Subject: A robot arm for our welding cells

Hello,

We build automated cells for arc welding, sealing and machine tending. We want our own floor-standing six-axis robot arm for them, 400 a year.

It must carry 12 kg at the tool flange, with the load's centre of mass up to 200 mm ahead of the flange and 100 mm off its axis, and a 10 kg wire feeder on the elbow. Reach is 1,850 mm from the vertical axis to the wrist centre. It should repeat within 0.05 mm.

Travel and speed, from the base up:
- axis 1: 180° each way, 155°/s
- axis 2: 60° back and 155° forward of upright, 155°/s
- axis 3: from a level forearm, 80° down and 200° up and over, 170°/s
- axis 4: 7.5 turns each way, 360°/s
- axis 5: 120° each way, 350°/s
- axis 6: 7.5 turns each way, 550°/s

If the control fails at speed, axes 1 to 3 must still be stopped mechanically just past their travel. Renewing cheap parts afterwards is fine; broken castings are not.

The cells are dusty and get washed, so we need IP65. Our floor plates exist: four M16 threads on a 472 mm circle, 40° either side of straight ahead and 53° either side of straight back, with two 16 mm locating pins on the same circle, 62° either side of straight back. Tools fit ISO 9409-1-63-4-M6. Our cabinet supplies 400 V through plug-in cables. The arm may weigh 335 kg, which is what our transfer trolley carries.

We can pay €14,000 works cost per arm, without the cabinet. A machine builder with a jobbing foundry will make it. He can't grind gear flanks, and there is no money for metal moulds or casting dies.

Regards,
Head of cell engineering

**Design reasoning**

**What 12 kg at 1,850 mm asks**

I split the reach into 300 mm from axis 1 to axis 2, a 700 mm upper arm, and a forearm 830 mm forward and 185 mm up: 300 + 700 + √(830² + 185²) = 1,850 mm. The 185 mm rise leaves room for motor 3 under the forearm's gear case.

The worst static case is the arm level and stretched, with both loads. With my estimated link masses and their levers, axis 2 holds 9.81 × (61 × 0.35 + 49.5 × 0.73 + 10 × 0.86 + 16 × 1.23 + 8 × 1.6 + 12 × 1.87) ≈ 1,190 N m. At the wrist the tool asks 118 N × √(0.32² + 0.1²) m ≈ 40 N m of axes 4 and 5, and 118 × 0.1 ≈ 12 N m of axis 6.

**Where the motors go**

| Choice | Kept | Rejected, and why |
|---|---|---|
| Driving the forearm | Motor and reducer on axis 3 | Parallel linkage from the base: it flattens before its links have turned 180°, and axis 3 needs 280° |
| Holding the upper arm up | Reducer 2 alone | Balancer: gravity takes 1,190 of 1,460 N m rated, so it would only add mass and cost |
| Wrist motors | Behind the elbow | In the wrist: their leads would twist 7.5 turns each way at axis 4, and two 3.2 kg motors 0.85 m further out add 53 N m to axis 3 |
| Axis 1 | Hollow reducer, motor 132.5 mm aside | Motor on the axis: it fills the only straight way up for the cables |
| Upper arm | Ductile iron | Aluminium: lighter, but dearer per kilogram and about 2.4 times less stiff for the same section. The price decided, but the trolley's limit now overrules it |

The arm is a channel 166 mm wide at its waist. A 6 mm wall closes its middle to a box, which bears the twist from axis 1. The elbow housing and wrist fork are aluminium, because each kilogram at the elbow costs axis 2 about 7 N m.

**Six drives, axis by axis**

| Axis | Load, N m | Drive, rated / peak, N m | Motor at full speed / limit, rpm |
|---|---|---|---|
| 1 | acceleration only | 1,170 / 2,940 | 3,625 / 4,000 |
| 2 | 1,190 | 1,460 / 2,100 | 3,953 / 4,000 |
| 3 | about 330, estimate | 400 / 1,030 | 3,570 / 5,000 |
| 4 | 40, plus about 4 of the wrist's own | 76 / 216 | 4,800 / 6,000 |
| 5 | 40, plus about 4 of its own | 63 / 137 | 5,833 / 6,000 |
| 6 | 12 | 25 / 56 | 5,729 / 6,000 |

Stretched out, the arm has about 210 kg m² round axis 1, so 2,940 N m brings it to speed in 0.2 s. Axes 1 to 3 use cycloidal reducers whose own main bearings carry the links, which saves separate bearings. Those of axis 1 take 3,920 N m. I estimate 1,840 N m at rest, but nearly the full figure when axis 2 pushes at its peak, so the controller caps axis 2 at 2,100 N m, and lower while axis 1 is at full speed.

**A full turn, and still a stop**

Axis 1 turns 360° in all. A pin against a fixed block can't allow that, since both have width. So a pin under the turret pushes a pivoted lever 34.5° aside before a block catches it, at ±182°. The 30 mm pin is mild steel: it yields at 30³/6 × 235 ≈ 1,060 N m and bends, while the lever, in 42CrMo4, is meant to stay whole. The stretched arm brings ½ × 210 × 2.7² ≈ 765 J, plus its rotor.

On axis 3 a pin flattens a ring of a steel crush stop. Axis 2 meets two polyurethane blocks, 40 mm high.

**Two drives through one tube**

The forearm tube is 76 mm outside and 66 inside, in steel. The 12 kg load bends it by about 0.13 mm at the load's centre; the same section in aluminium would give three times that. Inside runs a hollow 20 mm shaft for axis 5, and inside that a 10 mm shaft for axis 6. Mitre gears turn both drives outward, and a toothed belt in each cheek carries them to the wrist's axis.

Strain-wave reducers come last in all three wrist drives, so they divide the play before them. The 0.06 mm backlash of axis 5's mitre pair gives 0.06/22/80 × 320 ≈ 0.01 mm at the load's centre. Preloaded crossed rollers locate the tilt housing and the flange.

Axis 4's spur pair runs at π × 0.12 m × 50 turns/s = 18.8 m/s, so it gets oil, behind a partition that keeps the belts dry.

**What a foundry and a machine shop can make 400 times a year**

| Pieces | Material | Process, and what it asks |
|---|---|---|
| Base, gear case, turret, upper arm, tilt housing | ductile iron | Sand cast, milled, seats bored; 1° draft or more, 3 mm stock |
| Elbow housing, wrist fork and covers, cable box | aluminium A356 | Sand cast, milled |
| Motor plate, partition, seal ring, carriers | aluminium 6061-T6 | Milled or turned from stock |
| Shafts, trunnions, collar, seal cap, tool flange | steel C45 | Turned; shoulders to suit bought bearings |
| Forearm tube and its flanges | steel S355 | Turned, butt-welded, then faced and bored in line |
| Swing stop, pinion shaft, stop pin 3 | 42CrMo4 | Milled or turned |
| Stop block, stop pin 1, crush stop, connector panel | mild steel S235 | Milled, turned or laser-cut |
| Base floor, lid, side and window covers | aluminium 5052-H32 | Laser-cut, flat |
| Cable duct and guide | mild steel S235 | Bent and welded |
| Gaskets, stop sleeves | foam, NBR | Die-cut |
| Buffers | TPU on axis 2, NBR on axis 5 | Cut, bonded to steel plates |

Sand patterns suit both the volume and the ban on metal moulds. All gears are bought with ground flanks. Motors, reducers, bearings, seals, belts and connectors are bought too.

**One loom, and nothing past axis 4**

Two plugs on the base take power and signals. Fourteen leads and wires rise through a 44 mm sleeve in reducer 1, after a loose loop in the base that shares out the twist. Five end in the turret; a 50 mm hose takes the other nine up the arm's channel. From axis 3 a bent rod leads the loom round the arm's rim into a duct on the elbow. No cable passes axis 4.

**Building it and getting back in**

Reducer 1 goes on the base, then the swing stop, panel and floor; then the gear case, centre wheel, turret and motors 1 and 2; then the upper arm. The elbow is built on the bench and hung on reducer 3. The duct follows, and the loom is laid in before its lid goes on. The wrist, complete with tube and shafts, then slides in from the front, and motors 4 to 6 come last.

Motors 5 and 6 slide 3 mm each way to tension their belts and come off from outside. An L-shaped window, 129 × 97 mm overall, lets a hand reach the belts.

**Against the brief**

| Target | Verdict |
|---|---|
| 12 kg tool, 10 kg on the elbow | Met at rest by the drives: every static load is within their ratings, and the tightest are axes 2 and 3, at about 82%. Their mean torque over a working cycle, with acceleration, is still to be worked out; castings and wrist bearings to be tested |
| 1,850 mm reach | Met: 1,850 mm |
| Travel | Met: stops lie past the ends on axes 1, 2, 3 and 5; the controller limits 4 and 6 |
| Speeds | Met by the motors: they stay within their limits, at 5,908 rpm at most in the wrist when its axes turn together. Heat in the reducers to be tested |
| 0.05 mm repeatability | To be tested |
| Mechanical stops | Fitted, but not yet shown to hold: the blow on axis 2's blocks must be worked out; energy and castings to be tested |
| IP65 | To be tested |
| Floor plate, tool flange, 400 V by plugs | Met: M16 holes on 2 × 236 = 472 mm at 40° and 53°, 16 mm pin holes at 62°; four M6 on 63 mm; connectors for 500 V |
| 335 kg | Missed: the links add up to about 373 kg, 11% over. Before release the upper arm and the turret must change from iron to aluminium A356, with walls still to be worked out and checked for stiffness and for the stops' blows, and no arm goes on the trolley until it weighs 335 kg or less. The model still has the upper arm and the turret in iron |
| €14,000 | Not costed; sand castings and single-sided joints serve it, but the lighter arm and turret may cost more. Quotes for castings and bought parts must settle it before release |
| No metal moulds, no flank grinding | Met: castings in sand, gears bought ground |
| 400 a year | To be tested in production; the processes are chosen for it |

Weak spots that stay open:
- Axis 1's bearings have almost no margin at axis 2's peak (3,850 of 3,920 N m, and 3,910 at the lower cap while axis 1 is at full speed, on estimated masses), and rely on the controller's cap. The sum must be redone with weighed links, and for a hard stop without the cap; if it runs over, reducer 1 must grow or, except for the hard stop, the cap come down.
- Motor 2 has 1% of speed in hand.
- After a hard stop the bent part or buffer is renewed, and reducers 1 to 3 must be checked.
- The loom's guide stands outside the arm's rim and can be knocked. It needs a guard, which isn't in the model yet.
- The loom's life in twist is unproven, and must be tested before release.

design.py (build123d, millimetres) builds the pieces and their assembly, and ends with product, the parts list, where each made piece names the folder of its shop programs. Its other words: bodies: what moves as one, the first standing still; joins: how the copies of a body hold; joints: a tree, each at 0 in the pose drawn; stops: copies that meet at the end of a range; couples: gears, screws, belts and cables; followers: pushed along until they touch; cables: drawn only; order: each copy with the way it comes from, and how far; show: about six seconds of the product at work; stands: false if it is held, hung or bolted down; mounted: what a wall, door or bench holds; pushed: stays until it is moved on; carries: the load of its use; yearly: how many are made in a year; spec: the ratings, loads, sizes and flows of such a product; drives: what moves each axis; tools: tool points with their payload. Part 1 of 6:

FILE: design.py
"""Six-axis industrial robot arm, 12 kg payload, 1,850 mm reach. The forearm points along -x; the upper arm stands on the +y side."""
import math
from collections import namedtuple
from functools import cache

from build123d import *

# ---------------------------------------------------------------- axes
SHOULDER_OUT, SHOULDER_UP = 300, 600
UPPER_ARM = 700
FOREARM_UP, FOREARM = 185, 830
FLANGE_OUT = 120
SHOULDER = Vector(-SHOULDER_OUT, 0, SHOULDER_UP)
ELBOW = SHOULDER + (0, 0, UPPER_ARM)
WRIST = ELBOW + (-FOREARM, 0, FOREARM_UP)

# ---------------------------------------------------------------- shop sizes
DRAFT = 1  # degrees, on sand castings
STOCK = 3  # machining stock on castings
SLIP = 0.04  # comes off a spigot or a shaft that slides into its seat
MILLED_SLIP, PILOT_SLIP = 0.1, 0.02  # come off a milled spigot, and off the pilots of the cycloidal reducers, which are h7 in H7
PRESS, LIGHT_PRESS = 0.012, 0.01  # the grip of a bearing's seat, and of a journal of 10 or less
NIP = 0.25  # a cap stands off its seat by this, so that its screws clamp the bearing's ring
CAST_R = 4  # in the corners of cast pockets
LEAD_IN = 0.6  # chamfer on bores and spigots
PITCH = {3: 0.5, 4: 0.7, 5: 0.8, 6: 1, 8: 1.25, 10: 1.5, 12: 1.75, 16: 2}
CLEAR = {3: 3.4, 4: 4.5, 5: 5.5, 6: 6.6, 8: 9, 10: 11, 12: 13.5, 16: 17.5}
HEAD = {3: 5.5, 4: 7, 5: 8.5, 6: 10, 8: 13, 10: 16, 12: 18}  # ISO 4762
COUNTERBORE = {3: 6.5, 4: 8, 5: 10, 6: 11, 8: 15, 10: 18, 12: 20}
KEY = {9: (3, 1.4), 10: (3, 1.4), 11: (4, 1.8), 14: (5, 2.3), 19: (6, 2.8), 20: (3, 1.4), 24: (8, 3.3)}  # DIN 6885 by shaft: width, depth in the hub; the 20 shaft is hollow, and takes a small key
DIAMOND_LAND, DIAMOND_PRESS = {6: 1.5, 10: 2, 12: 2.5}, {6: 0.02, 10: 0.025, 12: 0.03}  # of two dowels, the second is a diamond pin; its lands lie across the line between them, so that their distance may be 0.08 out
NOTCH_R, ZERO_PIN = 4, 6  # each axis is mastered by a gauge that enters a notch, a reamed hole or a face on both its links

ORIGIN = Vector(0, 0, 0)
BACK, FAR, UP = Vector(1, 0, 0), Vector(0, 1, 0), Vector(0, 0, 1)
AHEAD, NEAR, DOWN = -BACK, -FAR, -UP


# ---------------------------------------------------------------- drawing helpers
class View(namedtuple("View", "origin u v n")):
    """A drawing plane: outlines are given along u and v, levels along n."""

    def at(self, u, v, level=0):
        return self.origin + self.u * u + self.v * v + self.n * level

    def spots(self, points, level):
        return [self.at(u, v, level) for u, v in points]


PLAN, SIDE, FRONT = View(ORIGIN, BACK, FAR, UP), View(ORIGIN, BACK, UP, FAR), View(ORIGIN, FAR, UP, BACK)


def aimed(at, way, toward, turn=0):
    """Stands a piece on a point, with its z along way and its x toward a direction."""
    return Plane(Vector(at), x_dir=toward, z_dir=way).location * Rot(0, 0, turn)


def place(at, way, turn=0):
    """Stands a round piece on a point, with its z along way."""
    return aimed(at, way, FAR if abs(way.X) > 0.1 else BACK, turn)


def polar(radius, angle, centre=(0, 0)):
    return centre[0] + radius * math.cos(math.radians(angle)), centre[1] + radius * math.sin(math.radians(angle))


def ring(pcd, count, start=0, centre=(0, 0)):
    return [polar(pcd / 2, start + 360 * k / count, centre) for k in range(count)]


def corners(points, inset=0):
    """An outline from its corners (u, v, radius), anticlockwise. Outlines are lists of circles (u, v, r) that a string runs round; r < 0 is a hollow."""
    circles = []
    for k, (u, v, r) in enumerate(points):
        here = Vector(u, v)
        come, go = (here - Vector(*points[k - 1][:2])).normalized(), (Vector(*points[(k + 1) % len(points)][:2]) - here).normalized()
        sign = 1 if come.cross(go).Z > 0 else -1
        mitre = (UP.cross(come) + UP.cross(go)) / (1 + come.dot(go))
        radius = sign * max(r - sign * inset, min(r, 11))
        centre = here + mitre * (inset + radius)
        circles.append((centre.X, centre.Y, radius))
    return circles


def oblong(u0, u1, v0, v1, r):
    return corners([(u0, v0, r), (u1, v0, r), (u1, v1, r), (u0, v1, r)])


def shrunk(circles, by):
    return [(u, v, r - by) for u, v, r in circles]


def string(circles):
    """The arcs (start, middle, end) of an outline; straight lines join them."""
    headings = []
    for (u0, v0, r0), (u1, v1, r1) in zip(circles, circles[1:] + circles[:1]):
        headings.append(math.degrees(math.atan2(v1 - v0, u1 - u0) + math.asin((r0 - r1) / math.hypot(u1 - u0, v1 - v0))))
    arcs = []
    for k, (u, v, r) in enumerate(circles):
        sweep = (headings[k] - headings[k - 1]) % 360 - 360 * (r < 0)
        arcs.append([polar(r, headings[k - 1] - 90 + sweep * part, (u, v)) for part in (0, 0.5, 1)])
    return arcs


def wire(view, circles, level):
    if len(circles) == 1:
        u, v, r = circles[0]
        return Wire.make_circle(r, Plane(view.at(u, v, level), x_dir=view.u, z_dir=view.n))
    arcs, edges = [view.spots(arc, level) for arc in string(circles)], []
    for arc, following in zip(arcs, arcs[1:] + arcs[:1]):
        edges += [Edge.make_three_point_arc(*arc), Edge.make_line(arc[2], following[0])]
    return Wire(edges)


def prism(view, circles, start, end, draft=0):
    """The outline drawn out from one level to another; with draft it narrows on the way."""
    if not draft:
        return Solid.extrude(Face(wire(view, circles, start)), view.n * (end - start))
    return Solid.make_loft([wire(view, circles, start), wire(view, shrunk(circles, abs(end - start) * math.tan(math.radians(draft))), end)], ruled=True)


def dished(view, circles, start, end, draft=0, radius=CAST_R):
    """A cast pocket: a prism that is rounded where it ends."""
    solid = prism(view, circles, start, end, draft)
    return solid.fillet(radius, solid.faces().sort_by(Axis(ORIGIN, view.n * (end - start)))[-1].edges())


def parted(view, circles, low, parting, high, draft=DRAFT):
    """A prism that is widest at the mould's parting."""
    lean = math.tan(math.radians(draft))
    return Solid.make_loft([wire(view, shrunk(circles, abs(level - parting) * lean), level) for level in (low, parting, high)], ruled=True)


def chamfered(profile):
    """Points (radius, z) of a turned section given as (diameter, z) or (diameter, z, chamfer)."""
    points, out = [Vector(p[0] / 2, p[1]) for p in profile], []
    for k, p in enumerate(profile):
        neighbours = (points[k - 1], points[(k + 1) % len(points)])
        out += [points[k] + (q - points[k]).normalized() * p[2] for q in neighbours] if len(p) > 2 else [points[k]]
    return [(p.X, p.Y) for p in out]


def section(profile):
    return Face(Wire.make_polygon([(r, 0, z) for r, z in chamfered(profile)]))


def turned(profile, at=ORIGIN, way=UP):
    return Solid.revolve(section(profile), 360, Axis.Z).moved(place(at, way))


def slot(centre, angle, travel, r):
    """The outline that a circle sweeps, so far to each side along an angle."""
    return [(*polar(side * travel, angle, centre), r) for side in (-1, 1)]


def rod(d, low, high, at=ORIGIN, way=UP):
    return Solid.make_cylinder(d / 2, high - low, Plane(place(Vector(at) + way * low, way)))


def block(x0, x1, y0, y1, z0, z1):
    return Solid.make_box(x1 - x0, y1 - y0, z1 - z0, Plane((x0, y0, z0)))


def blended(points, at, way):
    """A cast body of revolution from its corners (radius, z, blend radius), which start and end on the axis."""
    face = Face(Wire.make_polygon([(r, 0, z) for r, z, *_ in points]))
    for r, z, blend in (p for p in points if len(p) > 2):
        face = face.fillet_2d(blend, [face.vertices().sort_by_distance((r, 0, z))[0]])
    return Solid.revolve(face, 360, Axis.Z).moved(place(at, way))


# ---------------------------------------------------------------- machined features, shared by the pieces and their programs
class Flat(namedtuple("Flat", "view outline floor top islands open", defaults=((), True))):
    """A face milled from top down to floor inside an outline. It is a pocket if not open."""

    @property
    def way(self):
        return self.view.n * math.copysign(1, self.top - self.floor)

    def solids(self):
        face = Face(wire(self.view, self.outline, self.floor), [wire(self.view, island, self.floor) for island in self.islands])
        return [Solid.extrude(face, self.view.n * (self.top - self.floor))]


def pocket(view, outline, floor, top):
    return Flat(view, outline, floor, top, (), False)


class Bore(namedtuple("Bore", "way at steps fits cored", defaults=((), ()))):
    """A stepped bore (diameter, depth), widest first, from a face that looks along way. The diameters in fits are H7 and have a lead-in; cored are the steps' as cast."""

    def solids(self):
        profile, level = [(0, 0)], 0
        for d, depth in self.steps:
            profile += [(d + 2 * LEAD_IN, -level), (d, -level - LEAD_IN)] if d in self.fits else [(d, -level)]
            profile.append((d, -depth))
            level = depth
        return [turned(profile + [(0, -level)], self.at, self.way)]


class LeadIn(namedtuple("LeadIn", "way at d")):
    """The chamfer at the far mouth of a bore that is cut through from the other side."""

    def solids(self):
        return [turned([(0, 0), (self.d + 2 * LEAD_IN, 0), (self.d, -LEAD_IN), (0, -LEAD_IN)], self.at, self.way)]


class Groove(namedtuple("Groove", "way at bore d width")):
    """A circlip's groove in a bore; at is the middle of its lower flank."""

    def solids(self):
        return [rod(self.d, 0, self.width, self.at, self.way)]


class Holes(namedtuple("Holes", "way spots d depth kind head through above pitch", defaults=("drill", None, False, 0, 0))):
    """Drilled, tapped or reamed holes from a face that looks along way; head is a counterbore (diameter, depth), and above how far the metal may rise over the spot."""

    @property
    def drilled(self):
        return self.depth if self.through or self.kind != "tap" else self.depth + 2.5 * self.pitch

    def solids(self):
        profile = [(self.head[0], self.above), (self.head[0], -self.head[1]), (self.d, -self.head[1])] if self.head else [(self.d, self.above)]
        profile.append((self.d, -self.depth))
        if self.drilled > self.depth:
            profile += [(self.d - self.pitch, -self.depth), (self.d - self.pitch, -self.drilled)]
        tool = turned([(0, self.above), *profile, (0, -self.drilled)])
        return [tool.moved(place(spot, self.way)) for spot in self.spots]

    def threads(self):
        return [{"male": False, "d": self.d, "pitch": self.pitch, "from": spot, "to": spot - self.way * self.depth} for spot in self.spots]

    def seats(self):
        """Where the screws' heads bear."""
        return [spot - self.way * (self.head[1] if self.head else 0) for spot in self.spots]


def tapped(way, spots, size, depth, through=False):
    return Holes(way, spots, size, depth, "tap", None, through, 0, PITCH[size])


def port(way, spots, depth, above=0):
    """A spot-faced M10 x 1 port for a grease plug."""
    return Holes(way, spots, 10, depth, "tap", (16, 1), True, above, 1)


def clearance(way, spots, size, depth, sunk=0, above=0):
    return Holes(way, spots, CLEAR[size], depth, "drill", (COUNTERBORE[size], sunk) if sunk else None, True, above)


def from_both_sides(holes):
    """Counterbored holes as a piece that lies on the table gets them: drilled from behind, counterbored from the front."""
    behind = Holes(-holes.way, [spot - holes.way * holes.depth for spot in holes.spots], holes.d, holes.depth - holes.head[1] + 1)
    return behind, Holes(holes.way, holes.spots, *holes.head, "sink", above=holes.above)


def reamed(way, spots, d, depth, through=False):
    return Holes(way, spots, d, depth, "ream", None, through)


def machine(features):
    """Cuts the features from the part that is being built."""
    for feature in features:
        add(feature.solids(), mode=Mode.SUBTRACT)


# ---------------------------------------------------------------- servo motors, each with brake and absolute encoder
Motor = namedtuple("Motor", "flange body length plate pilot pcd screw shaft reach plug")
LARGE = Motor(136, 126, 200, 14, 110, 145, 8, 24, 50, 36)  # axes 1 and 2
MEDIUM = Motor(112, 108, 166, 12, 95, 130, 8, 19, 40, 24)  # axis 3
SMALL = Motor(84, 82, 190, 10, 70, 90, 5, 14, 45, 30)  # wrist
PILOT, SHAFT_COLLAR = 3, 8  # height of a motor's pilot, and of the shoulder on its shaft


def motor_screws(motor, centre):
    return ring(motor.pcd, 4, 45, centre)


# ---------------------------------------------------------------- reducers
Cycloidal = namedtuple("Cycloidal", "flange pilot output pcd count screw out_pcd out_count out_screw sunk rim length ratio")
REDUCER_2 = Cycloidal(238, 202, 179, 220, 12, 10, 140, 12, 12, 38, 20, 50, 153)  # sunk, rim, length: from the flange's seat
REDUCER_3 = Cycloidal(159, 131, 112, 145, 16, 6, 88, 9, 10, 22, 14, 44, 126)
NECK_D, NECK_TOP, NECK_PILOT, NECK_PCD, NECK_SCREWS = 284, 283, 220, 255, 12  # the hollow reducer of axis 1 is the robot's neck
CARRIER_D, CARRIER_TOP, CARRIER_PCD, CARRIER_SCREWS = 215, 293, 170, 12
RATIO_1, WAVE_RATIO = 36.75, {4: 50, 5: 80, 6: 50}
SPIGOT = 3  # depth of the recesses that centre reducers and flanges

# ---------------------------------------------------------------- gears and belts
MODULE_1, PINION_1_TEETH, WHEEL_1_TEETH = 2.5, 22, 84
MODULE_4, PINION_4_TEETH, WHEEL_4_TEETH = 1.5, 50, 80
BACKLASH, MITRE_BACKLASH = 0.05, 0.03  # off each tooth
BELT_PITCH, BELT_W, BELT_BACK, MOTOR_PULLEY_TEETH, PULLEY_TEETH = 3, 9, 0.8, 32, 40
CHEEK_BELT, BELT_5, BELT_6 = 109, 92, 84  # teeth; a cheek's belt is one tooth longer than its pulleys need, and its idler takes that up
BELT_TRAVEL = 3  # motors 5 and 6 slide this far each way, to slacken and to tension their belts


def pitch_r(teeth):
    return teeth * BELT_PITCH / (2 * math.pi)


def belt_centres(teeth, first, second):
    free = BELT_PITCH * (teeth - (first + second) / 2) / 4
    return free + math.sqrt(free ** 2 - (BELT_PITCH * (second - first) / math.pi) ** 2 / 8)


# ---------------------------------------------------------------- base
FOOT_R, FOOT_UNDER, FOOT_TOP = 268, 22, 40
CONE_TOP_R, DECK_R, DECK_UNDER, DECK_TOP, DECK_LUG = 180, 222, 186, 205, 183
BASE_WALL = 8
ANCHOR_R, ANCHOR_ANGLES = 236, (140, 220, 53, -53)
FOOT_PAD = [(226, -42, 27), (226, 42, 27)]  # along its anchor's radius, and across
BOLT_POCKET = [(200, -32, 8), (300, -162, 8), (300, 162, 8), (200, 32, 8)]  # along its anchor's radius, and across
JUNCTION_W = 300
JUNCTION = [(120, 10, 6), (412.5, 10, 6), (323.5, 236, 6), (298, 236, 6), (272, 206, 8), (120, 206, 6)]
PANEL_LEAN, PANEL_W, PANEL_H, PANEL_T = 21.5, 270, 204, 4
PANEL = View(Vector(362, 0, 125), FAR, Vector(*polar(1, 90 + PANEL_LEAN)).rotate(Axis.X, 90), Vector(*polar(1, PANEL_LEAN)).rotate(Axis.X, 90))
PANEL_SCREWS = [(u, v) for u in (-123, 0, 123) for v in (-90, 90)]
SOCKETS, SOCKET_HOLE, SOCKET_SCREWS = [(-36, 22), (36, 22)], (36, 82), (32, 103)
SOCKET_FLANGE = oblong(-22, 22, -56.5, 56.5, 4)
PANEL_WINDOW, PANEL_EARTH = oblong(-112, 112, -80, 80, 14), (-85, 0)
FLOOR_T, FLOOR_R, PAD_LAND, SILL_SCREWS = 3, 264, 10, [(388, -50), (388, 50)]
FLOOR_SCREWS = [polar(254, side * a) for a in (76, 117, 163) for side in (-1, 1)] + [(x, y) for x in (250, 380) for y in (-138, 138)] + SILL_SCREWS
FLOOR_GAP, PANEL_GAP, LID_GAP = 5, 1.6, 1  # spacers and washers on the screws keep these gaps, and the foam in them is squeezed by a third
ZERO_BLOCK = (2, 42, -214, -155, 78)  # x, y and height of the block that axis 1 is mastered on
ZERO_SCREWS, ZERO_DOWELS, ZERO_1 = [(22, -202), (22, -180)], [(9, -191), (35, -191)], (10, -163)
EYE_R, EYE_ANGLES = 218, (50, 135, 225, -50)  # four M12 eyebolts go into the deck's lugs for the crane, with axis 2 at -45 and axis 3 at -80

# ---------------------------------------------------------------- stops of axes 1 and 3
# A rubber sleeve on a pin meets each just past the ends of its range. An overrun at speed bends a mild steel piece, which is then renewed; the castings stay elastic.
# Axis 1, stretched out at full speed, has 760 J, and 1000 with its rotor: its pin yields at 1060 to 1800 N m, and takes that in 45 degrees, over 60 of stroke, with 30 kN at most; its seat then bears 230 MPa.
# Axis 3 has 112 J, and 170 with its rotor: a ring of the crush stop flattens by 22 under 6 to 11 kN; the pin's seat then bears 100 MPa.
RANGE_1, RANGE_3, OVERRUN = (-180, 180), (-80, 200), 2
STOP_PIN, STOP_PRESS, STOP_SLEEVE_D, STOP_SLEEVE_L = 30, 0.06, 44, 12
STOP_1_R, STOP_1_SEAT, STOP_1_L = 245, 347, 136  # it hangs under the gear case, and swings a lever on the base aside before that stops it
STOP_1_HEAD, STOP_1_SUNK, STOP_1_KEEPER = 50, 38, 34  # its head slides into the seat, and a washer on a screw this far aside keeps it there
SWING_AT, SWING_LEVEL, SWING_T, SWING_L, SWING_HUB_R, SWING_TIP_R, SWING_PIVOT = (172, 0), 222, 22, 100, 16, 10, 16
STOP_BLOCK = [(150, -52, 8), (186, -64, 8), (209, -64, 4), (217, -30, 60), (217, 30, 60), (209, 64, 4), (186, 64, 8), (150, 52, 8)]
STOP_SCREWS, STOP_DOWELS = [(x, side * y) for x, y in ((172, 42), (204, 16)) for side in (-1, 1)], [(196, -51), (196, 51)]
STOP_BOSS_D, STOP_BOSS_DEEP, STOP_PAD = 24, 36, oblong(160, 218, -65, 65, 14)  # the deck runs on under the block, and feeds the bosses of its screws
STOP_SCREW, STOP_GRIP = 8, 8.5  # the block's screws clamp this much of it, with their heads under the lever; a blow pulls them with 5 kN at most
STOP_1_HIT = Vector(*polar(STOP_1_R, OVERRUN)) - Vector(*SWING_AT)
SWING = round(math.degrees(math.atan2(STOP_1_HIT.Y, STOP_1_HIT.X) + math.asin((STOP_SLEEVE_D / 2 + SWING_HUB_R) / STOP_1_HIT.length) - math.asin((SWING_HUB_R - SWING_TIP_R) / SWING_L)), 1)
STOP_3_R, STOP_3_SUNK, STOP_3_L = 106, 25, 45  # it stands on the elbow, and meets either ring of the crush stop on the upper arm
STOP_3_AT = polar(STOP_3_R, 90 + sum(RANGE_3) / 2)
CRUSH_R, CRUSH_WALL, CRUSH_T, CRUSH_SEAT, CRUSH_BACK = 19, 4.5, 15, 147, 159
CRUSH_ANGLE = 180 - (RANGE_3[1] - RANGE_3[0]) / 2 - OVERRUN - 2 * math.degrees(math.asin((STOP_SLEEVE_D / 2 + CRUSH_R) / 2 / STOP_3_R))
CRUSH_RINGS, CRUSH_SCREWS = [polar(STOP_3_R, side * CRUSH_ANGLE - 90, (0, UPPER_ARM)) for side in (-1, 1)], [(0, UPPER_ARM - r) for r in (93, 112)]
ZERO_3 = polar(STOP_3_R, 200)

# ---------------------------------------------------------------- turret
CASE_UNDER, CASE_RIM, CHAMBER_FLOOR, SEAM, PLATE_TOP = 290, 315, 318, 351, 376
TURRET_PLAN = [(0, -6, 169), (13, 0, 169), (0, 6, 169), (-195, 85, 88), (-200, 0, 88), (-195, -85, 88)]
MOTOR_1_ANGLE, MOTOR_1_SEAT = 221, 428
MOTOR_1_AT = polar(MODULE_1 * (PINION_1_TEETH + WHEEL_1_TEETH) / 2, MOTOR_1_ANGLE)
MOTOR_PAD = (-250, -30, -158)  # front, rear, near side
HUB_R, HUB_NEAR, HUB_FAR, MOTOR_2_SEAT, REDUCER_2_SEAT, WEB_FLOOR = 135, -10, 97, -16, 53, 2
ZERO_LUG, ZERO_LUG_Y, ZERO_2 = [(-52, 116, 4), (52, 116, 4), (17, 196, 4), (-17, 196, 4)], (77, 95), 176  # from axis 2: the lug that it is mastered on, and the height of the gauge pin's hole
HUB_RIB_R = 123  # an arched rib and a boss stand on the hub's near face
HUB_RIB, HUB_BOSS = [(*polar(HUB_RIB_R, 14), 5), (0, 0, HUB_RIB_R + 4.9), (*polar(HUB_RIB_R, 66), 5), (0, 0, 5.1 - HUB_RIB_R)], [(*polar(HUB_RIB_R, 266), 9)]
WEB = [(-283, 360, 6), (-33, 360, 6), (-33, 582, 10), (-240, 582, 6), (-283, 500, 6)]
WEB_POCKET = [(-230, 398, 16), (-52, 398, 16), (-52, 563, 16), (-87, 563, 16), (-87, 540, 6), (-164, 540, 16), (-185, 495, 60), (-230, 471, 16)]
SIDE_COVER_SCREWS = [(-43, 410), (-43, 550), (-150, 389), (-222, 389), (-152, 570)]
LOCK_WASHER_T = 0.6  # the thin cover's screws stretch too little to stay tight without these
TURRET_SCREWS = [(-200, 146), (-76, 150), *[polar(158, a) for a in (92, 58, -42, -78)], (-264, -50)]  # in the order of drilling, which keeps the tool away from the hub's lug
TURRET_PAD_SCREW, TURRET_DOWELS = (-212, -118), [polar(158, -60), (-150, 150)]
BUFFER_W, BUFFER_L, BUFFER_H, BUFFER_Y, BUFFER_PLATE_T = 32, 46, 44, 134, 4  # polyurethane of 95 Shore A, high enough to stop the arm from full speed
REAR_BUFFER, FRONT_BUFFER = Vector(-118, BUFFER_Y, 592), Vector(-282, BUFFER_Y, 424)
BUFFER_LUG = 44  # depth of the lug behind each buffer's seat
BOX, BOX_FLOOR, BOX_TOP, BOX_WALL, LID_T = (-30, 166, -52, 114), 380, 577, 6, 3
PAD_HOLLOWS = [(slot((-179, -110), 90, 18, 14), MOTOR_1_SEAT - 12), ([(-176, -32, 14), (-146, -22, 12)], MOTOR_1_SEAT - 30), ([(-60, -22, 13)], MOTOR_1_SEAT - 32),
               ([(0, 0, 19)], BOX_FLOOR - 6)]  # outline and ceiling: they core out the motor's pad and the sleeve's boss
BOX_SCREWS = [(x, y) for x in (45, 130) for y in (-22, 84)]
BOX_EARTH = (110, -10)  # where the turret is earthed
LID_SCREWS = [(x, y) for x in (BOX[0] + 12, BOX[1] - 12) for y in (BOX[2] + 12, BOX[3] - 12)]
HOSE_D, HOSE_AT, HOSE_PAD = 50, (62, 505), 33  # its fitting seals on a milled pad, which reaches so far round it and up to the rim
BRACKET, BRACKET_AT, BRACKET_PITCH = (30, 3, 56), (-8, 482), 36  # an angle beside the hose, which the tool's leads are tied to: leg, wall and length
SLEEVE_D, SLEEVE_BORE, SLEEVE_PCD, SLEEVE_TOP = 50, 44, 62, 368  # over the sleeve the turret narrows to the same bore, and one bush seals in it and in the box's floor, across their joint

# ---------------------------------------------------------------- the loom: a power and an encoder lead for each motor, and two earth wires
LEADS = {**{f"power {k}": 10 if k < 3 else 7 for k in range(1, 7)}, **{f"encoder {k}": 6 for k in range(1, 7)}, "earth turret": 3.5, "earth elbow": 3.5}  # diameters
UPPER_LEADS = ["encoder 3", "encoder 4", "encoder 5", "encoder 6", "power 6", "power 5", "power 4", "power 3"]
IN_SLEEVE = {"power 1": (-6, 0), "power 2": (6, 0), "earth turret": (0, -9.5), "earth elbow": (0, 9.5), **dict(zip([*UPPER_LEADS[:4], "encoder 2", "encoder 1", *UPPER_LEADS[4:]], ring(32, 10, 18)))}  # where each lies
IN_HOSE = {"earth elbow": (0, 0), **dict(zip(UPPER_LEADS, ring(26, 8, 22.5)))}
BUNDLE_D = 25
IN_BUNDLE = {"earth elbow": (0, 0), **dict(zip(["encoder 4", "power 3", "encoder 6", "power 6", "encoder 3", "power 4", "encoder 5", "power 5"], ring(BUNDLE_D - LEADS["power 3"], 8, 22.5)))}
IN_GROMMET, GROMMET_D = {"power": (6, 0), "encoder": (-7, 0)}, 32  # for motors 1 and 2; their plugs, 20 across, pass this hole one after the other
BUSH_L, HOSE_BUSH_L, BUSH_GRIP, BUSH_SLIT, BUSH_TURN = 18, 10, 0.4, 0.2, 22  # each bush is slit to every hole, is 1 over its seat, and grips its leads by this; the one in the box is turned toward the hose

# ---------------------------------------------------------------- upper arm, from axis 2
ARM_LOW_R, ARM_HIGH_R, ARM_WAIST, ARM_WAIST_AT, ARM_SWEEP, ARM_WALL = 128, 138, 166, 390, 700, 8
ARM_PARTING, ARM_FACE, ARM_FLOOR, ARM_RIM = 190, 178, 197, 292
ARM_OUTLINE = [(0, 0, ARM_LOW_R), (ARM_WAIST / 2 + ARM_SWEEP, ARM_WAIST_AT, -ARM_SWEEP), (0, UPPER_ARM, ARM_HIGH_R), (-ARM_WAIST / 2 - ARM_SWEEP, ARM_WAIST_AT, -ARM_SWEEP)]
ARM_PROFILE = [(165, -160, 5), (192, -160, 5), (ARM_RIM, 90, 260), (ARM_RIM, 530, 260), (205, 870, 5), (ARM_FACE, 870, 5), (ARM_FACE, 290, 300), (165, 200, 300)]
LOW_HUB_FACE, LOW_HUB_FLOOR, HIGH_HUB_FACE, HIGH_HUB_FLOOR = 100, 127, 141, 166
RIB_CELLS, RIB_CELL_H, RIB_CELL_W, RIB_W, RIB_DEPTH = (330, 470), 140, 146, 13, 12
STRIKER = [(-12, 118, 5), (12, 118, 5), (46, 172, 5), (46, 190, 5), (-46, 190, 5), (-46, 172, 5)]
STRIKER_FACE, STRIKER_PAD = 112, oblong(-15, 15, 180, 196, 3)
HUB_POCKET, HUB_POCKET_FLOOR = [(102, 84, 4), (78, 200, 4), (47, 134, 4)], 170  # on each side of the striker
CLAMP_POSTS, CLAMP_LEVEL, CLAMP_SPAN = (225, 570), 212, 72
ARM_BACK, ARM_BACK_T = 268, 6  # between the saddles a wall, sunk below the rim, closes the channel to a box that bears twist
ARM_BACK_HALF = [(76, 252, 60), (116, 172, 4), (120, 623, 4), (80, 543, 60)]  # half its outline: both ends sweep into the side walls, and leave no notch there

# ---------------------------------------------------------------- elbow, from axis 3
ELBOW_FRONT, ELBOW_BACK, ELBOW_FAR, ELBOW_TOP, ELBOW_WALL, ELBOW_BLEND = -138, -52, 128, 328, 12, 5.5
ELBOW_FACE = [(-56, -130, 6), (ELBOW_FAR + STOCK, -130, 6), (ELBOW_FAR + STOCK, 170, 60), (64, ELBOW_TOP, 24), (-116, ELBOW_TOP, 30), (-190, 176, 84), (-88, -38, 100)]
GEAR_CASE = [(-130, 92, 50), (ELBOW_FAR - 1, 92, 12), (ELBOW_FAR - 1, 282, 14), (84, 282, 12), (64.5, ELBOW_TOP + 0.5, 24), (-116.5, ELBOW_TOP + 0.5, 30), (-191, 176, 84)]
BELT_ROOM = [(-122, 106, 40), (10, 106, 30), (110, 146, 14), (110, 205, 30), (54, 306, 14), (-106, 306, 22), (-172, 176, 68)]
NOSE_R, NOSE_FRONT, NOSE_SEAT, COVE_R = 90, -246, -205, 44
MOTOR_3_SEAT, REDUCER_3_SEAT, ELBOW_DISC_R = 56, 100, 100
DISC_HOLLOW = [(-140, -88, 8), (-60, -88, 8), (-60, 30, 8), (-112, 92, 8), (-140, 92, 8)]  # its roof slopes away from the corner where the disc carries the gear case
PADS, PAD_X, PAD_W, PAD_TOP = (-32, 42), (-126, -56), 26, 332  # seats for the 10 kg of the forearm's load
FOREARM_AT = (0, FOREARM_UP)
MOTOR_4_ANGLE, MOTOR_5_ANGLE, MOTOR_6_ANGLE = 155, 88, -11
MOTOR_4_AT = polar(MODULE_4 * (PINION_4_TEETH + WHEEL_4_TEETH) / 2, MOTOR_4_ANGLE, FOREARM_AT)
LIP_UNDER, LIP_BACK = 319, -11  # the top wall reaches back over the motor plate
MOTOR_5_AT = polar(belt_centres(BELT_5, PULLEY_TEETH, MOTOR_PULLEY_TEETH), MOTOR_5_ANGLE, FOREARM_AT)
MOTOR_6_AT = polar(belt_centres(BELT_6, PULLEY_TEETH, MOTOR_PULLEY_TEETH), MOTOR_6_ANGLE, FOREARM_AT)
MOTOR_PLATE_T, PARTITION_SEAT, PARTITION_T = 12, -108, 21
PARTITION_BEARINGS = 10.5  # behind its front face, each between a circlip and a shoulder
SHAFT_SEAL, PINION_SEAL = (20, 42, 7), (30, 47, 7)  # lip seals in front of them: shaft, seat, width
MOTOR_PLATE_SCREWS = [(-90, 99), (0, 99), (118, 114), (118, 235), (90, 270), (-60, 312.5), (-144, 251), (-155.5, 140)]
MOTOR_PLATE_DOWELS = [(-167, 200), (119, 160)]  # they bring motor 4 in line with its pinion's bearing
PARTITION_SCREWS = [(-105, 125), (-34, 118), (97, 154), (84, 215), (30, 285), (-90, 288), (-152, 185)]
PARTITION_DOWELS = [(-128, 150), (55, 255)]
DUCT_Y, DUCT_DEEP, DUCT_WALL, DUCT_LID_T = (ELBOW_FAR + 5, ELBOW_FAR + 42.5), 50, 2.5, 1.5
DUCT_BEND, DUCT_LINE, DUCT_END, DUCT_START = (-92, 150), 113, 86, 100  # centre and radius of its bend, its rear end and its lower end
DUCT_FOOT, DUCT_FOOT_AT, DUCT_BAND_AT = (35, 25), 113, 20
DUCT_LAY, DUCT_POST_LINE = DUCT_LINE - 4, DUCT_LINE + 16  # the loom lies toward the inside of the bend, and the lid's posts stand outside it
GUIDE_D, GUIDE_BEND, GUIDE_LEAN = 14, 45, 15  # the loom is tied along a rod on the duct, which leads it round the upper arm's rim to axis 3, at the one place that the arm never sweeps
GUIDE_AT, GUIDE_OUT, GUIDE_END = (DUCT_BEND[0] - DUCT_LAY, 131), 306, 14  # where the loom leaves the duct, how far out it runs, and its straight ends
DUCT_SCREWS = [(-112, 220), (-70, 226)]
WAVE_4_FLANGE, WAVE_4_BODY, WAVE_4_PCD, WAVE_4_OUT_PCD, WAVE_4_IN_PCD, WAVE_4_FACE = 147, 115, 132, 72, 45, 25  # hollow strain wave unit, size 32
COLLAR_D, COLLAR_L, COLLAR_PCD, REAR_FLANGE_T = 140, 29, 116, 15
TUBE_D, TUBE_BORE, WELD_NECK = 76, 66, 14  # each flange has a neck, butt-welded to the tube right through over its spigot and dressed flush, away from the screws and the flange's corner

# ---------------------------------------------------------------- wrist, from its centre
CHEEK_R, CHEEK_REAR_R, CHEEK_IN, CHEEK_OUT, CHEEK_FLOOR, COVER_OUT, COVER_WALL, COVER_INSET, GASKET_T = 68, 52, 62, 84, 72, 105, 4, 1.5, 1
CROSS_AT = belt_centres(CHEEK_BELT - 1, PULLEY_TEETH, PULLEY_TEETH)
CHEEK = [(0, 0, CHEEK_R), (CROSS_AT - 4, 0, CHEEK_REAR_R)]
CHEEK_POCKET = [(0, 0, 58), (CROSS_AT, 0, 37)]
COVER_NOTCH_R, COVER_SCREW_ANGLES = 4.4, (135, 225, -80, 80, 48, -48)  # the way that each looks out of the cheek
COVER_SCREWS = [polar(62, 135), polar(62, 225), (52, -54), (52, 54), polar(45, 48, (CROSS_AT - 4, 0)), polar(45, -48, (CROSS_AT - 4, 0))]
BRIDGE_H, FORK_BACK, FORK_NECK_D, FORK_PCD, FRONT_FLANGE_T = 33, 190, 106, 91, 8
FORK_NOTCH_R, FORK_SEAT = 6.5, FORK_BACK - 12  # each screw's head lies in a cast notch, on a spot face
FORK_SPOTS, FORK_DOWEL = [polar(FORK_PCD / 2, side * angle) for side in (-1, 1) for angle in (68, 90, 112)], (FORK_PCD / 2, 0)  # the screws go in from the front, over and under the bridge; the dowel clocks the fork on axis 4's zero
BRIDGE = [(60, 0, 14), (85, -BRIDGE_H, 8), (183, -BRIDGE_H, 4), (183, BRIDGE_H, 4), (85, BRIDGE_H, 8)]
CONE_FACE, CARRIER_5_D, CARRIER_5_PCD, CROSS_D, CROSS_PCD, INPUT_D = 46, 96, 105, 48, 58, 54
CROSS_RIB = 10  # the cross shafts' bores leave this much as cast between them, so that the buffers' threads stay out of the grease
RETAINER_SCREWS, TRUNNION_PCD = ring(77, 8, 22.5), 39
NEAR_ROLLER = (50, 66, 8)  # a preloaded crossed roller bearing locates the tilt housing without play
NEAR_ROLLER_AT = CHEEK_FLOOR + NIP - NEAR_ROLLER[2]
TILT_BARREL_D, TILT_NOSE_D, TILT_FRONT, TILT_NEAR, TILT_FAR, TILT_PCD = 94, 90, -62, -56, 37.5, 78
TILT_SCREWS, FAR_SEAT, INNER_BEARING_AT = ring(TILT_PCD, 6, 30), 33, 46
TILT_DOWEL, TILT_DOWEL_IN = polar(TILT_PCD / 2, 120), 6  # one pin through the output housing clocks it and the seal cap, with axis 6's zero, on the tilt housing
NEAR_SEAL, FAR_SEAL = (55, 63, 5), (70, 90, 7)  # lip seals of axis 5: shaft, seat, width
WAVE_SPRING = (15.3, 18.6, 1, 0.3)  # bore, outside, fitted height, sheet; with 50 N, ten times the shaft's weight, it holds drive shaft 6 back on its thrust bearing
WRIST_BUFFER, WRIST_PLATE_T = (18, 26, 5), 1  # length, width and height of the rubber, and its plate
IDLER_AT, IDLER_OUT, IDLER_D = 63, 18.1, 20  # a roller on a slotted block bends each cheek's belt in by 12; the back of a 3MGT belt takes none under 19
IDLER_SLOT, IDLER_SCREW, IDLER_FOOT = (12, 19), 16, 5  # from the roller; the slot lets out or takes up 1.7 of the belt's length
RAMP_WAYS = [Vector(-BRIDGE_H, 0, side * (BRIDGE[1][0] - BRIDGE[0][0])).normalized() for side in (1, -1)]
RAMP_SPOTS = [Vector((BRIDGE[0][0] + BRIDGE[1][0]) / 2 + 1.25, 0, side * 0.55 * BRIDGE_H) for side in (1, -1)]
Cup = namedtuple("Cup", "od width pcd screw pitch_d boss boss_pcd boss_screw cup hub boss_t bore")  # strain wave component sets
CUP_5, CUP_6 = Cup(85, 10, 75, 4, 63.5, 40, 30, 6, 21.8, 5.2, 5.3, 11), Cup(70, 7.5, 62, 3, 50.8, 32, 24, 5, 21.3, 4.7, 4.3, 9)
SPLINE_SCREWS = 12
CUP_5_SEAT, CUP_6_SEAT = 63.8, -48.7


# ================================================================ castings
def around_anchors(solid):
    return [solid.rotate(Axis.Z, angle) for angle in ANCHOR_ANGLES]


@cache
def base_outside():
    """Drawn from the mould along y."""
    with BuildPart() as base:
        add(blended([(0, FOOT_UNDER), (FOOT_R, FOOT_UNDER), (FOOT_R, FOOT_TOP, 4), (CONE_TOP_R, DECK_UNDER - 4, 5), (DECK_R, DECK_UNDER + 2, 3), (DECK_R, DECK_TOP + 9), (0, DECK_TOP + 9)], ORIGIN, UP))
        niches = [prism(PLAN, corners(BOLT_POCKET), FOOT_TOP - 8, DECK_UNDER - 12).rotate(Axis.Z, angle) for angle in ANCHOR_ANGLES]
        shelf = parted(SIDE, oblong(-320, 320, -40, FOOT_TOP + 3.5, 8), -300, 0, 300)
        add([niche - shelf for niche in niches], mode=Mode.SUBTRACT)
        lugs = parted(SIDE, oblong(-DECK_LUG - 3, DECK_LUG + 3, DECK_UNDER - 3.5, DECK_TOP + 12, 5), -DECK_LUG, 0, DECK_LUG)
        add(lugs & prism(PLAN, corners([(*polar(1.414 * DECK_LUG + 60, a), 156) for a in (45, 135, 225, 315)]), 100, 300))
        add(parted(SIDE, oblong(-320, 320, -40, DECK_TOP + 5.5, 8), -300, 0, 300), mode=Mode.INTERSECT)
        junction = parted(SIDE, corners(JUNCTION), -JUNCTION_W / 2, 0, JUNCTION_W / 2)
        add(junction & block(0, 500, -200, 200, FOOT_UNDER, 300))
        add(around_anchors(prism(PLAN, FOOT_PAD, FOOT_UNDER, -STOCK, 2 * DRAFT)))
    return base.part


@cache
def base_room():
    """The core: it opens downward, under the reducer and behind the connector panel"""
    with BuildPart() as room:
        add(blended([(0, -20), (FOOT_R - 26, -20), (FOOT_R - 26, FOOT_TOP + 14, 10), (CONE_TOP_R - BASE_WALL - 2, DECK_UNDER - 4, 10), (NECK_PILOT / 2 - STOCK, DECK_UNDER - 4),
                     (NECK_PILOT / 2 - STOCK, DECK_TOP + 30), (0, DECK_TOP + 30)], ORIGIN, UP))
        junction = prism(SIDE, corners([(150, -15, 8), (404, -15, 8), (311, 222, 6), (302, 222, 4), (276, 194, 10), (180, 194, 8)]), BASE_WALL - JUNCTION_W / 2, JUNCTION_W / 2 - BASE_WALL)
        add(junction.fillet(3, junction.faces().filter_by(Axis.Y).edges()))
        add(prism(PANEL, PANEL_WINDOW, -30, 30))
        add([block(235, 420, y - 13, y + 13, -30, FOOT_UNDER + 18) for y in (-138, 138)], mode=Mode.SUBTRACT)
        add([prism(PLAN, [(x, y, 9), (x + 20, y, 9)], -30, FOOT_UNDER + 16) for x, y in SILL_SCREWS], mode=Mode.SUBTRACT)
        add(prism(PLAN, STOP_PAD, DECK_TOP, DECK_UNDER - 4, 2 * DRAFT), mode=Mode.SUBTRACT)
        add([prism(PLAN, [(*spot, STOP_BOSS_D / 2)], DECK_TOP, DECK_TOP - STOP_BOSS_DEEP, 2 * DRAFT) for spot in [*STOP_SCREWS, *STOP_DOWELS, SWING_AT]], mode=Mode.SUBTRACT)
        add(around_anchors(prism(PLAN, corners(BOLT_POCKET, -BASE_WALL), FOOT_UNDER, DECK_UNDER - 14)), mode=Mode.SUBTRACT)
        add(around_anchors(prism(PLAN, shrunk(FOOT_PAD, -PAD_LAND), -30, FOOT_TOP - 4)), mode=Mode.SUBTRACT)
    return room.part


@cache
def base_blank():
    return base_outside() - base_room()


ANCHOR_HOLES = Holes(DOWN, PLAN.spots([polar(ANCHOR_R, a) for a in ANCHOR_ANGLES], 0), CLEAR[16], FOOT_TOP + 5, through=True)
LOCATING_HOLES = reamed(DOWN, PLAN.spots([polar(ANCHOR_R, a) for a in (62, -62)], 0), 16, FOOT_TOP + 5, True)
DECK_THREADS = tapped(UP, PLAN.spots(ring(NECK_PCD, NECK_SCREWS, 15), DECK_TOP), 10, 27, True)
BASE_CUTS = [
    Flat(PLAN, oblong(-330, 470, -330, 330, 20), 0, -2 * STOCK),
    ANCHOR_HOLES,
    LOCATING_HOLES,
    tapped(DOWN, PLAN.spots(FLOOR_SCREWS, FOOT_UNDER), 4, 9),
    Flat(PLAN, oblong(-270, 226, -270, 270, 30), DECK_TOP, DECK_TOP + 10),
    Bore(UP, Vector(0, 0, DECK_TOP), [(NECK_PILOT, 30)], [NECK_PILOT], [NECK_PILOT - 2 * STOCK]),
    DECK_THREADS,
    tapped(UP, PLAN.spots(ZERO_SCREWS[:1], DECK_TOP), 8, 24, True),
    tapped(UP, PLAN.spots(ZERO_SCREWS[1:], DECK_TOP), 8, 18),
    reamed(UP, PLAN.spots(ZERO_DOWELS, DECK_TOP), 6, 10),
    tapped(UP, PLAN.spots(STOP_SCREWS, DECK_TOP), STOP_SCREW, 22),
    reamed(UP, PLAN.spots(STOP_DOWELS, DECK_TOP), 12, 17),
    tapped(UP, [PLAN.at(*SWING_AT, DECK_TOP)], 12, 21),
    tapped(UP, PLAN.spots([polar(EYE_R, a) for a in EYE_ANGLES], DECK_TOP), 12, 24, True),
    Flat(PANEL, oblong(-190, 190, -150, 160, 20), 0, 10),
    tapped(PANEL.n, PANEL.spots(PANEL_SCREWS, 0), 6, 14, True),
]


def make_base():
    with BuildPart() as base:
        add(base_blank())
        machine(BASE_CUTS)
    return base.part


STOP_1_MOUTH = STOP_1_SEAT - STOP_1_SUNK
CHAMBER = [(0, 0, MODULE_1 * WHEEL_1_TEETH / 2 + 9), (*MOTOR_1_AT, 37)]


@cache
def gear_case_blank():
    """The turret's lower half, which holds the centre wheel of axis 1 in its grease. Drawn along z."""
    with BuildPart() as case:
        add(parted(PLAN, TURRET_PLAN, CASE_UNDER, CASE_RIM + 1, SEAM + STOCK))
        add(turned([(2 * 146, CASE_UNDER - 2 * STOCK), (700, CASE_UNDER - 2 * STOCK), (700, CASE_RIM), (2 * 188, CASE_RIM - 2), (2 * 146, CASE_UNDER)]), mode=Mode.SUBTRACT)
        add(prism(PLAN, [(-STOP_1_R, 0, STOP_1_HEAD / 2 + 13), (STOP_1_KEEPER - STOP_1_R, 0, 18)], CASE_RIM + 1, STOP_1_MOUTH - STOCK, 3 * DRAFT))  # the stop pin's boss
        add(dished(PLAN, [(0, -22, 116), (0, 22, 116), (*MOTOR_1_AT, CHAMBER[1][2] - STOCK)], SEAM + 2 * STOCK, CHAMBER_FLOOR + STOCK, 2 * DRAFT), mode=Mode.SUBTRACT)
        front = corners([(-246, -92, 24), (-168, -92, 12), (-136, -20, 30), (-136, 30, 30), (-96, 128, 16), (-262, 128, 50), (-268, 40, 14), (-196, 40, 30), (-196, -40, 30), (-246, -40, 12)])
        rear = corners([(127, -80, 8), (150, -80, 8), (174, 0, 90), (148, 90, 8), (127, 90, 8)])
        add([dished(PLAN, hollow, SEAM + 2 * STOCK, CHAMBER_FLOOR + 6, 3 * DRAFT) for hollow in (front, rear)], mode=Mode.SUBTRACT)  # lightening
    return case.part


GEAR_CASE_SCREWS = clearance(UP, PLAN.spots(ring(CARRIER_PCD, CARRIER_SCREWS), CHAMBER_FLOOR), 12, CHAMBER_FLOOR - CARRIER_TOP, 13)
GEAR_CASE_DRAINS = clearance(UP, PLAN.spots([(-225, -70), (-235, 95), (-140, 108), (138, -58), (138, 66)], CHAMBER_FLOOR + 6), 6, CHAMBER_FLOOR + 6 - CASE_UNDER)  # it is clamped through them on the mill
GEAR_CASE_CUTS = [
    GEAR_CASE_DRAINS,
    Bore(DOWN, Vector(0, 0, CASE_UNDER), [(CARRIER_D, SPIGOT), (92, 34)], [CARRIER_D]),
    pocket(PLAN, oblong(-STOP_1_R - 52, -STOP_1_R + 60, -52, 52, 11), STOP_1_MOUTH, STOP_1_MOUTH - STOCK - 1),
    Bore(DOWN, Vector(-STOP_1_R, 0, STOP_1_MOUTH), [(STOP_1_HEAD, STOP_1_SUNK)], [STOP_1_HEAD]),
    tapped(DOWN, [Vector(STOP_1_KEEPER - STOP_1_R, 0, STOP_1_MOUTH)], 8, 20),
    Flat(PLAN, [(0, 0, 330)], SEAM, SEAM + 2 * STOCK),
    pocket(PLAN, CHAMBER, CHAMBER_FLOOR, SEAM),
    GEAR_CASE_SCREWS,
    tapped(UP, PLAN.spots(TURRET_SCREWS + [TURRET_PAD_SCREW], SEAM), 12, 22),
    reamed(UP, PLAN.spots(TURRET_DOWELS, SEAM), 10, 16),
    reamed(UP, [PLAN.at(*ZERO_1, SEAM)], ZERO_PIN, 54, True),
]


def make_gear_case():
    with BuildPart() as case:
        add(gear_case_blank())
        machine(GEAR_CASE_CUTS)
    return case.part

@cache
def turret_outside():
    """Drawn from the mould along y."""
    with BuildPart() as turret:
        add(prism(PLAN, shrunk(TURRET_PLAN, 0.6), SEAM - 20, PLATE_TOP + 20) & parted(SIDE, oblong(-320, 220, SEAM - 5, PLATE_TOP + 2, 5), -190, 0, 190))
        add(parted(SIDE, oblong(BOX[0] - 6, BOX[1] + 2, SEAM + 8, BOX_FLOOR + 4, 4), BOX[2] - 1, 0, BOX[3] + 1) & rod(356, 300, 400))
        pad = parted(SIDE, oblong(MOTOR_PAD[0], MOTOR_PAD[1] - 1, SEAM + 6, MOTOR_1_SEAT + 5, 5), MOTOR_PAD[2] - 5, 0, 4)
        add(pad & prism(PLAN, corners([(MOTOR_PAD[0] + 1, 20, 5), (MOTOR_PAD[0] + 7, MOTOR_PAD[2], 66), (0, MOTOR_PAD[2], 5), (0, 20, 5)]), 300, 500))
        add(parted(SIDE, corners(WEB), HUB_NEAR + 1, 0, HUB_FAR + STOCK - 0.5))
        add(blended([(0, MOTOR_2_SEAT - 2), (90, MOTOR_2_SEAT - 2), (95, HUB_NEAR, 4), (HUB_R + 0.6, HUB_NEAR, 3), (HUB_R + 1, 0), (HUB_R - 1, HUB_FAR + STOCK), (0, HUB_FAR + STOCK)], SHOULDER, FAR))
        add(parted(SIDE, oblong(REAR_BUFFER.X - 20, REAR_BUFFER.X + 22, REAR_BUFFER.Z - BUFFER_LUG, REAR_BUFFER.Z + 5, 5), HUB_NEAR + 3, 0, BUFFER_Y + 24))
        add(parted(SIDE, oblong(-180, REAR_BUFFER.X + 26, 570, 606, 5), HUB_NEAR + 2, 0, HUB_FAR - 4))
        add(parted(SIDE, oblong(FRONT_BUFFER.X - 5, FRONT_BUFFER.X + BUFFER_LUG, FRONT_BUFFER.Z - 21, FRONT_BUFFER.Z + 21, 5), HUB_NEAR + 3, 0, BUFFER_Y + 24))
        add(prism(SIDE._replace(origin=SHOULDER), corners(ZERO_LUG), *ZERO_LUG_Y, DRAFT))
        add([prism(SIDE._replace(origin=SHOULDER), outline, HUB_NEAR + 1, HUB_NEAR - 5, 3 * DRAFT) for outline in (HUB_RIB, HUB_BOSS)])
        add(dished(SIDE, corners(WEB_POCKET), HUB_FAR + 2 * STOCK, WEB_FLOOR, 1.5 * DRAFT), mode=Mode.SUBTRACT)
        seat = REDUCER_2_SEAT + STOCK
        add(blended([(0, 12), (REDUCER_2.pilot / 2 - 4, 12, 4), (REDUCER_2.pilot / 2 - STOCK, seat), (REDUCER_2.flange / 2 - 3, seat, 3), (REDUCER_2.flange / 2 - 1, HUB_FAR + 9), (0, HUB_FAR + 9)], SHOULDER, FAR), mode=Mode.SUBTRACT)
    return turret.part


@cache
def turret_room():
    """A core hollows the plate and the motor's pad from below"""
    low = SEAM - 12
    with BuildPart() as room:
        add(rod(226, low, SEAM + 10) - rod(86, low, SEAM + 10))
        add(dished(PLAN, [(*MOTOR_1_AT, 50)], low, MOTOR_1_SEAT - 22))
        add(dished(PLAN, oblong(-234, -168, -96, -18, 12), low, MOTOR_1_SEAT - 12))
        add([dished(PLAN, outline, low, ceiling, DRAFT) for outline, ceiling in PAD_HOLLOWS])
        add(dished(PLAN, corners([(-262, -2, 20), (-130, -2, 20), (-100, 126, 16), (-258, 126, 45)]), low, SEAM + 15))
    return room.part


@cache
def turret_blank():
    return turret_outside() - turret_room()


AXIS_2 = (SHOULDER.X, SHOULDER.Z)
PLATE_SCREWS = clearance(UP, PLAN.spots(TURRET_SCREWS, PLATE_TOP), 12, PLATE_TOP - SEAM, 14, 3)
PAD_SCREW = clearance(UP, PLAN.spots([TURRET_PAD_SCREW], MOTOR_1_SEAT), 12, MOTOR_1_SEAT - SEAM, MOTOR_1_SEAT - PLATE_TOP + 14)
BUFFER_PITCH = 24
TURRET_PORTS = [port(UP, [Vector(60, -85, PLATE_TOP)], PLATE_TOP - SEAM - 9, 3), port(NEAR, SIDE.spots([polar(80, a, AXIS_2) for a in (90, 180)], MOTOR_2_SEAT), 29)]
TURRET_VENTS = clearance(FAR, SIDE.spots([(-70, 450), (-70, 545)], WEB_FLOOR), 6, WEB_FLOOR - HUB_NEAR)  # it is clamped through them on the mill
REDUCER_JACKS = tapped(NEAR, SIDE.spots(ring(REDUCER_2.pcd + 4, 3, 0, AXIS_2), HUB_NEAR), 8, REDUCER_2_SEAT + STOCK - HUB_NEAR + 1, True)  # screws in these push the reducer out
TURRET_JACKS = tapped(DOWN, PLAN.spots([polar(157, -95), polar(157, 75), (-235, 135), (-262, -95)], SEAM), 8, PLATE_TOP - SEAM + 2, True)  # screws in these lift it off its dowels
TURRET_CUTS = [
    Flat(PLAN, [(0, 0, 340)], SEAM, SEAM - 7),
    Bore(DOWN, Vector(0, 0, SEAM), [(68, 8), (SLEEVE_D + 2, SLEEVE_TOP + 2 - SEAM), (SLEEVE_BORE, 36)], [68]),
    reamed(DOWN, PLAN.spots(TURRET_DOWELS, SEAM), 10, 14),
    TURRET_JACKS,
    clearance(DOWN, [PLAN.at(*ZERO_1, SEAM)], ZERO_PIN, PLATE_TOP - SEAM + 2),
    Flat(PLAN, oblong(-310, 30, -220, MOTOR_2_SEAT - 2.3, 11), MOTOR_1_SEAT, MOTOR_1_SEAT + 7),
    Flat(PLAN, oblong(BOX[0] - 0.5, 240, -110, 170, 11), BOX_FLOOR, BOX_FLOOR + 6),
    pocket(PLAN, oblong(REAR_BUFFER.X - 34, REAR_BUFFER.X + 36, HUB_FAR - 2, 175, 11), REAR_BUFFER.Z, REAR_BUFFER.Z + 6),
    Bore(UP, PLAN.at(*MOTOR_1_AT, MOTOR_1_SEAT), [(LARGE.pilot, PILOT + 1), (66, 23)], [LARGE.pilot]),
    tapped(UP, PLAN.spots(motor_screws(LARGE, MOTOR_1_AT), MOTOR_1_SEAT), LARGE.screw, 18),
    tapped(UP, PLAN.spots(BOX_SCREWS, BOX_FLOOR), 6, 14),
    tapped(UP, [REAR_BUFFER + FAR * side * BUFFER_PITCH / 2 for side in (-1, 1)], 6, 14),
    *from_both_sides(PLATE_SCREWS), *from_both_sides(PAD_SCREW), *TURRET_PORTS,
    pocket(SIDE, corners([(-450, 450, 11), (-237.5, 450, 11), (-237.5, 379.5, 11), (-20, 379.5, 11), (-20, 581.5, 11), (-95, 581.5, 11), (-95, 547.5, 4), (-139, 547.5, 4), (-139, 750, 11), (-450, 750, 11)]), HUB_FAR, HUB_FAR + 20),
    Bore(FAR, SIDE.at(*AXIS_2, HUB_FAR), [(REDUCER_2.flange + 3, HUB_FAR - REDUCER_2_SEAT), (REDUCER_2.pilot, HUB_FAR - 14.5), (LARGE.pilot, HUB_FAR - MOTOR_2_SEAT + 0.5)], [REDUCER_2.pilot, LARGE.pilot],
         [REDUCER_2.flange - 12, REDUCER_2.pilot - 11, LARGE.pilot - 2 * STOCK]),  # the motor's pilot is bored through, in line with the reducer's
    tapped(FAR, SIDE.spots(ring(REDUCER_2.pcd, REDUCER_2.count, 15, AXIS_2), REDUCER_2_SEAT), REDUCER_2.screw, 22),
    pocket(SIDE, [(*AXIS_2, 112)], MOTOR_2_SEAT, MOTOR_2_SEAT - 5),
    LeadIn(NEAR, SIDE.at(*AXIS_2, MOTOR_2_SEAT), LARGE.pilot),
    tapped(NEAR, SIDE.spots(motor_screws(LARGE, AXIS_2), MOTOR_2_SEAT), LARGE.screw, 18),
    pocket(SIDE, oblong(FRONT_BUFFER.X - 32, FRONT_BUFFER.X, FRONT_BUFFER.Z - 34, FRONT_BUFFER.Z + 34, 11), BUFFER_Y - 26, BUFFER_Y + 26),
]
TURRET_JIG_HOLES = [tapped(FAR, SIDE.spots(SIDE_COVER_SCREWS, HUB_FAR), 5, 12), tapped(AHEAD, [FRONT_BUFFER + FAR * side * BUFFER_PITCH / 2 for side in (-1, 1)], 6, 14),
                    reamed(FAR, [SHOULDER + (0, ZERO_LUG_Y[1], ZERO_2)], ZERO_PIN, ZERO_LUG_Y[1] - ZERO_LUG_Y[0], True)]


def make_turret():
    with BuildPart() as turret:
        add(turret_blank())
        machine([TURRET_VENTS, REDUCER_JACKS, *TURRET_CUTS, *TURRET_JIG_HOLES])
    return turret.part


@cache
def cable_box_outside():
    with BuildPart() as box:
        add(parted(PLAN, oblong(*BOX, 10), BOX_FLOOR - STOCK, BOX_TOP + 1, BOX_TOP + STOCK))
        add(parted(PLAN, oblong(BOX[1] - 12, BOX[1] + STOCK + 1, HOSE_AT[0] - HOSE_PAD - 5, HOSE_AT[0] + HOSE_PAD + 5, 4), HOSE_AT[1] - HOSE_PAD, BOX_TOP + 1, BOX_TOP + STOCK))
    return box.part


@cache
def cable_box_room():
    with BuildPart() as room:
        add(parted(PLAN, shrunk(oblong(*BOX, 14), BOX_WALL), BOX_FLOOR + 9, BOX_TOP + 1, BOX_TOP + 30))
        fillet(room.faces().sort_by(Axis.Z)[0].edges(), CAST_R)
        add([rod(20, BOX_TOP - 20, BOX_TOP + STOCK, (*spot, 0)) for spot in LID_SCREWS], mode=Mode.SUBTRACT)
    return room.part


@cache
def cable_box_blank():
    return cable_box_outside() - cable_box_room()


BOX_FLOOR_SCREWS = clearance(UP, PLAN.spots(BOX_SCREWS, BOX_FLOOR + 9), 6, 9)
GROMMETS = [Holes(NEAR, [SIDE.at(6, 470, BOX[2] + 1.9)], GROMMET_D, 8, through=True, above=1),  # for the leads of motors 1 and 2
            Holes(AHEAD, [FRONT.at(-17, 515, BOX[0] + 1.1)], GROMMET_D, 8, through=True, above=1)]
BOX_BACK = BACK.rotate(Axis.Y, DRAFT)
BRACKET_SEAT = View(FRONT.at(*BRACKET_AT, BOX[1] - (BOX_TOP + 1 - BRACKET_AT[1]) * math.tan(math.radians(DRAFT))), FAR, BOX_BACK.cross(FAR), BOX_BACK)
BRACKET_THREADS = tapped(BOX_BACK, BRACKET_SEAT.spots([(side * BRACKET_PITCH / 2, -0.6 * BRACKET[0]) for side in (-1, 1)], 0), 4, BOX_WALL, True)
HOSE_HOLE = Holes(BACK, [FRONT.at(*HOSE_AT, BOX[1])], HOSE_D + 1, 9, through=True)
BOX_FACE = Flat(PLAN, [(68, 31, 170)], BOX_FLOOR, BOX_FLOOR - 2 * STOCK)
CABLE_BOX_CUTS = [
    Bore(DOWN, Vector(0, 0, BOX_FLOOR), [(SLEEVE_BORE, 16)]),
    tapped(DOWN, [PLAN.at(*BOX_EARTH, BOX_FLOOR)], 4, 9, True),
    Flat(PLAN, [(68, 31, 170)], BOX_TOP, BOX_TOP + 2 * STOCK),
    tapped(UP, PLAN.spots(LID_SCREWS, BOX_TOP), 5, 12),
    pocket(PLAN, oblong(BOX[1], BOX[1] + 30, BOX[2], BOX[3] + 12, 11), HOSE_AT[1] - HOSE_PAD - 0.5, BOX_TOP),
]


def make_cable_box():
    with BuildPart() as box:
        add(cable_box_blank())
        machine([BOX_FACE, BOX_FLOOR_SCREWS, *CABLE_BOX_CUTS, HOSE_HOLE, *GROMMETS, BRACKET_THREADS])
    return box.part


BRACKET_HOLES = [clearance(way, [leg * 0.6 * BRACKET[0] + way * BRACKET[1] + UP * side * BRACKET_PITCH / 2 for side in (-1, 1)], 4, BRACKET[1]) for way, leg in ((BACK, FAR), (FAR, BACK))]


def make_tie_bracket():
    leg, wall, length = BRACKET
    with BuildPart() as bracket:
        with BuildSketch():
            Rectangle(leg, wall, align=(Align.MIN, Align.MIN))
            Rectangle(wall, leg, align=(Align.MIN, Align.MIN))
        extrude(amount=length / 2, both=True)
        machine(BRACKET_HOLES)
    return bracket.part
